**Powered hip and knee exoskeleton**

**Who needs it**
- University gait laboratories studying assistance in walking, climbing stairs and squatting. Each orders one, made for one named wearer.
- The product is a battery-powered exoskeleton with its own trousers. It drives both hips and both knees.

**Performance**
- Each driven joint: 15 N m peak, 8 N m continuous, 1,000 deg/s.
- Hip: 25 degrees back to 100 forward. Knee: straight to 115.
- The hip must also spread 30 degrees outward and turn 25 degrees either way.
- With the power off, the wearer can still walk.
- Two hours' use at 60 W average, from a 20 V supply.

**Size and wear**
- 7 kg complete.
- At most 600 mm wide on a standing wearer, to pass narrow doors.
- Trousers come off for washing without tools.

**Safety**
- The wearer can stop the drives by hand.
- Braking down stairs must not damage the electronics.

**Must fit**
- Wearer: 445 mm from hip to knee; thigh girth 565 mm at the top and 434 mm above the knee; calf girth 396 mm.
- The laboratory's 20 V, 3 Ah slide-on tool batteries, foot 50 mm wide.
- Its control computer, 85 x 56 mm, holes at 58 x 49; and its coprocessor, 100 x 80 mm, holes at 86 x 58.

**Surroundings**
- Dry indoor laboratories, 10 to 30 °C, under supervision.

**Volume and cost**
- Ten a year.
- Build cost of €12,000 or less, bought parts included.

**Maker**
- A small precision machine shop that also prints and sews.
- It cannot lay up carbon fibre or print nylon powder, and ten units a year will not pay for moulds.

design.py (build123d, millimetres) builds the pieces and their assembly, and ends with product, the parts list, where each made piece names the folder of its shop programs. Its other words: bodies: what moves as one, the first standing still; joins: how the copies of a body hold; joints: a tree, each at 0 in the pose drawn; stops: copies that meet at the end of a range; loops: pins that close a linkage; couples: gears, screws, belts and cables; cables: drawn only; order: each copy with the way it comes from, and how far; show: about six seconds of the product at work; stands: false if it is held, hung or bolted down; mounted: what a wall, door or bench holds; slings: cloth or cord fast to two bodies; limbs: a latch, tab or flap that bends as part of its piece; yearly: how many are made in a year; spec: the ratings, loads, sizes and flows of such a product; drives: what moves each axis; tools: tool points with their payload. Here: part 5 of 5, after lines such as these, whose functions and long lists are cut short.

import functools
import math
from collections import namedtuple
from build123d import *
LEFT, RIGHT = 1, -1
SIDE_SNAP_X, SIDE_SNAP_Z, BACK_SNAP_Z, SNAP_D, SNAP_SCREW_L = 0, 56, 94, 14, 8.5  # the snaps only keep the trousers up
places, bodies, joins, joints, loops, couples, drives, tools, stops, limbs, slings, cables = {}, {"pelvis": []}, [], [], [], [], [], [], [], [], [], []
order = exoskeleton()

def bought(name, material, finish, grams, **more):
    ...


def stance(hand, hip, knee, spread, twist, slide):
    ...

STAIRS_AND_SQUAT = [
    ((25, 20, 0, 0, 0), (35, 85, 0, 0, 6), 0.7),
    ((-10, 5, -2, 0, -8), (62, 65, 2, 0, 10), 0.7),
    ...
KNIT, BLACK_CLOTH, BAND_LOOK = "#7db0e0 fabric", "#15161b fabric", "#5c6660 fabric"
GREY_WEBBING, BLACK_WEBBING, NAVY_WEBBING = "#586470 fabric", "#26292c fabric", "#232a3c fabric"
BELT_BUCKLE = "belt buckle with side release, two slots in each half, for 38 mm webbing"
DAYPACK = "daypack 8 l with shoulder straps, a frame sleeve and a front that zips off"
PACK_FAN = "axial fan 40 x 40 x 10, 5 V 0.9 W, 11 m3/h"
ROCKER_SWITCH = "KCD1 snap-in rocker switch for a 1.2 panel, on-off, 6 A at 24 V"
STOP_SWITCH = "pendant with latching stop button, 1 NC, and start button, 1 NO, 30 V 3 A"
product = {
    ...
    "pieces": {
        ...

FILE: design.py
        "Button screw M3x14": {"bought": "ISO7380 M3x14 10.9", "finish": "zinc steel"},
        "Button screw M3x16": {"bought": "ISO7380 M3x16", "finish": "stainless steel"},
        "Button screw M4x8": {"bought": "ISO7380 M4x8", "finish": "stainless steel"},
        "Button screw M4x14": {"bought": "ISO7380 M4x14", "finish": "stainless steel"},
        "Lock nut": {"bought": "ISO10511 M4", "finish": "stainless steel"},
        "Lock nut M3": {"bought": "ISO10511 M3", "finish": "stainless steel"},
        "Thin nut": {"bought": "ISO4035 M4", "finish": "stainless steel"},
        "Washer M4": {"bought": "ISO7089 M4", "finish": "stainless steel"},
        "Threaded insert": {"bought": "INSERT M4x6", "finish": "brass"},
        "Clinch nut M3": {"bought": "CLINCH M3", "finish": "zinc steel"},
        "Clinch nut M4": {"bought": "CLINCH M4", "finish": "zinc steel"},
        "Standoff": {"bought": "STANDOFF M2.5x8", "finish": "zinc steel"},
        "Board screw": {"bought": "ISO4762 M2.5x6", "finish": "stainless steel"},
        "Long board screw": {"bought": "ISO4762 M2.5x20", "finish": "stainless steel"},
        "Snap stud": bought("screw-in snap fastener stud 14 mm", "brass", "nickel", 2, threads=[{"male": True, "d": 3, "pitch": -1, "from": [0, 0, 0], "to": [0, 0, -SNAP_SCREW_L]}]),
        "Snap socket": bought("sew-on snap fastener socket 14 mm", "pom", "black plastic", 0.7),
        "Buckle socket": bought(BELT_BUCKLE, "pom", "black plastic", 6.4),
        "Buckle plug": bought(BELT_BUCKLE, "pom", "black plastic", 5.6),
        "Daypack back": bought(DAYPACK, "fabric", BLACK_CLOTH, 300),
        "Daypack front": bought(DAYPACK, "fabric", BLACK_CLOTH, 180),
        "Stop pendant": bought(STOP_SWITCH, "abs", "#8b8d8a plastic", 45),
        "Stop button": bought(STOP_SWITCH, "abs", "red plastic", 4),
        "Start button": bought(STOP_SWITCH, "abs", "black plastic", 1),
        "Battery": bought("20 V 3 Ah lithium-ion slide-on tool battery with protection and thermistor", "abs", "#2b2b2b plastic", 550),
        "Battery terminal": bought("tool battery terminal block, two blades, 30 A", "pa6", "#e8b414 plastic", 7),
        "Power bank": bought("USB power bank 5 V 2.4 A, 6 Ah, with protection and thermistor", "abs", "black plastic", 135),
        "Computer": bought("Raspberry Pi 4B single-board computer, 5 V 6 W", "FR4", "green", 46),
        "CAN board": bought("two-channel isolated CAN board for the computer's header, with terminals for 5 V and three inputs", "FR4", "#1c4f9c plastic", 25),
        "Coprocessor": bought("Jetson Nano coprocessor with heat sink, 5 V 10 W", "aluminium", "#30343a paint", 140),
        "Ethernet plug": bought("RJ45 plug with boot", "pc", "#e0b020 plastic", 4),
        "Supply plug": bought("barrel plug 5.5 x 2.1, moulded on its lead", "pvc", "black plastic", 4),
        "USB plug": bought("USB-A plug, moulded on its lead", "pvc", "black plastic", 5),
        "Brake resistor": bought("aluminium-housed wirewound resistor 1.5 ohm, 50 W", "aluminium", "#c9a23a anodised", 32),
        "Thermostat": bought("KSD301 snap-disc thermostat with fixed flange, normally closed, opens at 70 C, 10 A", "aluminium", "aluminium", 6),
        "Temperature probe": bought("one-wire temperature probe in an M3 ring lug, 3.3 V", "brass", "nickel", 1),
        "Fan frame": bought(PACK_FAN, "pbt, glass-filled", "black plastic", 9.9),
        "Fan rotor": bought(PACK_FAN, "pbt, glass-filled", "black plastic", 6.8),
        "Main switch": bought(ROCKER_SWITCH, "pa66", "black plastic", 3),
        "Main switch rocker": bought(ROCKER_SWITCH, "pa66", "black plastic", 1),
        "Power coupling": bought("XT60 plug and socket on the cable, 60 A", "pa6", "#e8b414 plastic", 7),
        "Signal coupling": bought("latching five-pin 2 mm plug and socket on the cable, 2 A", "pa6", "white plastic", 2),
        "Insole left": bought("wireless pressure insole with inertial unit and coin cell, left", "foam", "#74777b rubber", 80),
        "Insole right": bought("wireless pressure insole with inertial unit and coin cell, right", "foam", "#74777b rubber", 80),
        "Calf zip": bought("closed-end coil zip, size 5, 235 long", "fabric", BLACK_WEBBING, 5),
        "Hip strap buckle": bought("welded rectangular ring for 38 mm webbing, 3 mm wire", "steel", "nickel", 5.5),
        "Board spacer": bought("round spacer M2.5 x 11, bore 2.7, outside 5, nylon", "pa6", "white plastic", 0.2),
        "Tray spacer": bought("aluminium round spacer M4 x 3, plain, outside 8", "aluminium", "aluminium", 0.3),
        "Tray collar": bought("aluminium round spacer M4 x 4, plain, outside 16", "aluminium", "aluminium", 2),
        "Harness clip": bought("nylon P-clip 10 mm, 10 wide, M4, black", "pa6", "black plastic", 0.85, flexible=True),
    },
    "bodies": bodies,
    "joins": joins,
    "joints": joints,
    "stops": stops,
    "loops": loops,
    "couples": couples,
    "drives": drives,
    "tools": tools,  # the struts' tips; the wearer carries all loads
    "limbs": limbs,
    "slings": slings,
    # Supply rails: 20 V, 24 A peak on 2 mm2 PTFE leads, from two tool batteries, each through its fuse and diode, then the stop relay and a 15 A
    # fuse for each leg; 20 V through a 0.5 A fuse for the inertial units; 5 V 3 A from the power board's converter, through the CAN board and the
    # header, for the computer, and on two sockets for the fans; 5 V 2.4 A from the power bank for the coprocessor. The main switch under the pack
    # cuts the converter and the relay's coil; the converter also stops at 13 V, and the power bank when the coprocessor has shut down.
    # The diodes let no current back, so above 25 V a chopper lays the brake resistor across the rail, through a 6.3 A fuse: pulses of 17 A, and
    # 10 to 15 W on average down stairs. Two fans blow 3 l/s in at the pack's floor, over the resistor and the boards, and out behind the neck: at 15 W
    # the pack's air is 8 K over the day's, and the thermostat 35 K. The computer reads a probe on the thermostat, and fades the braking out from 62 C.
    # The start button charges the drivers through 10 ohm, and the relay closes 0.3 s later and holds itself. The stop button, the thermostat beside
    # the resistor or a battery under 15 V drops it until the next start. The computer senses the stop loop and the rail, so it also stops the drivers
    # over CAN and finds a welded contact.
    # Each motor has its driver and encoder under its own cover, on three phase leads with an MR30 plug. A leg's harness brings the drivers'
    # 20 V (XT30, 30 A), the inertial units' own pair and one CAN channel, through two couplings under the pack. The insoles are wireless.
    # There are no brakes.
    "cables": cables,
    "order": order,
    "show": [{"move": stance(LEFT, *left) | stance(RIGHT, *right), "seconds": seconds} for left, right, seconds in STAIRS_AND_SQUAT],
    "stands": False,
    "mounted": ["Backplate-1"],  # strapped to the wearer, who is not drawn
    "spec": {"grams": 7000, "volts": 20, "watts": 60, "run_hours": 2,  # 50 W from the batteries' 108 Wh, 10 W from the power bank's 22 Wh
             "loads": [{"joint": drive["joint"], "newton_metres": drive["peak"]} for drive in drives]},
}
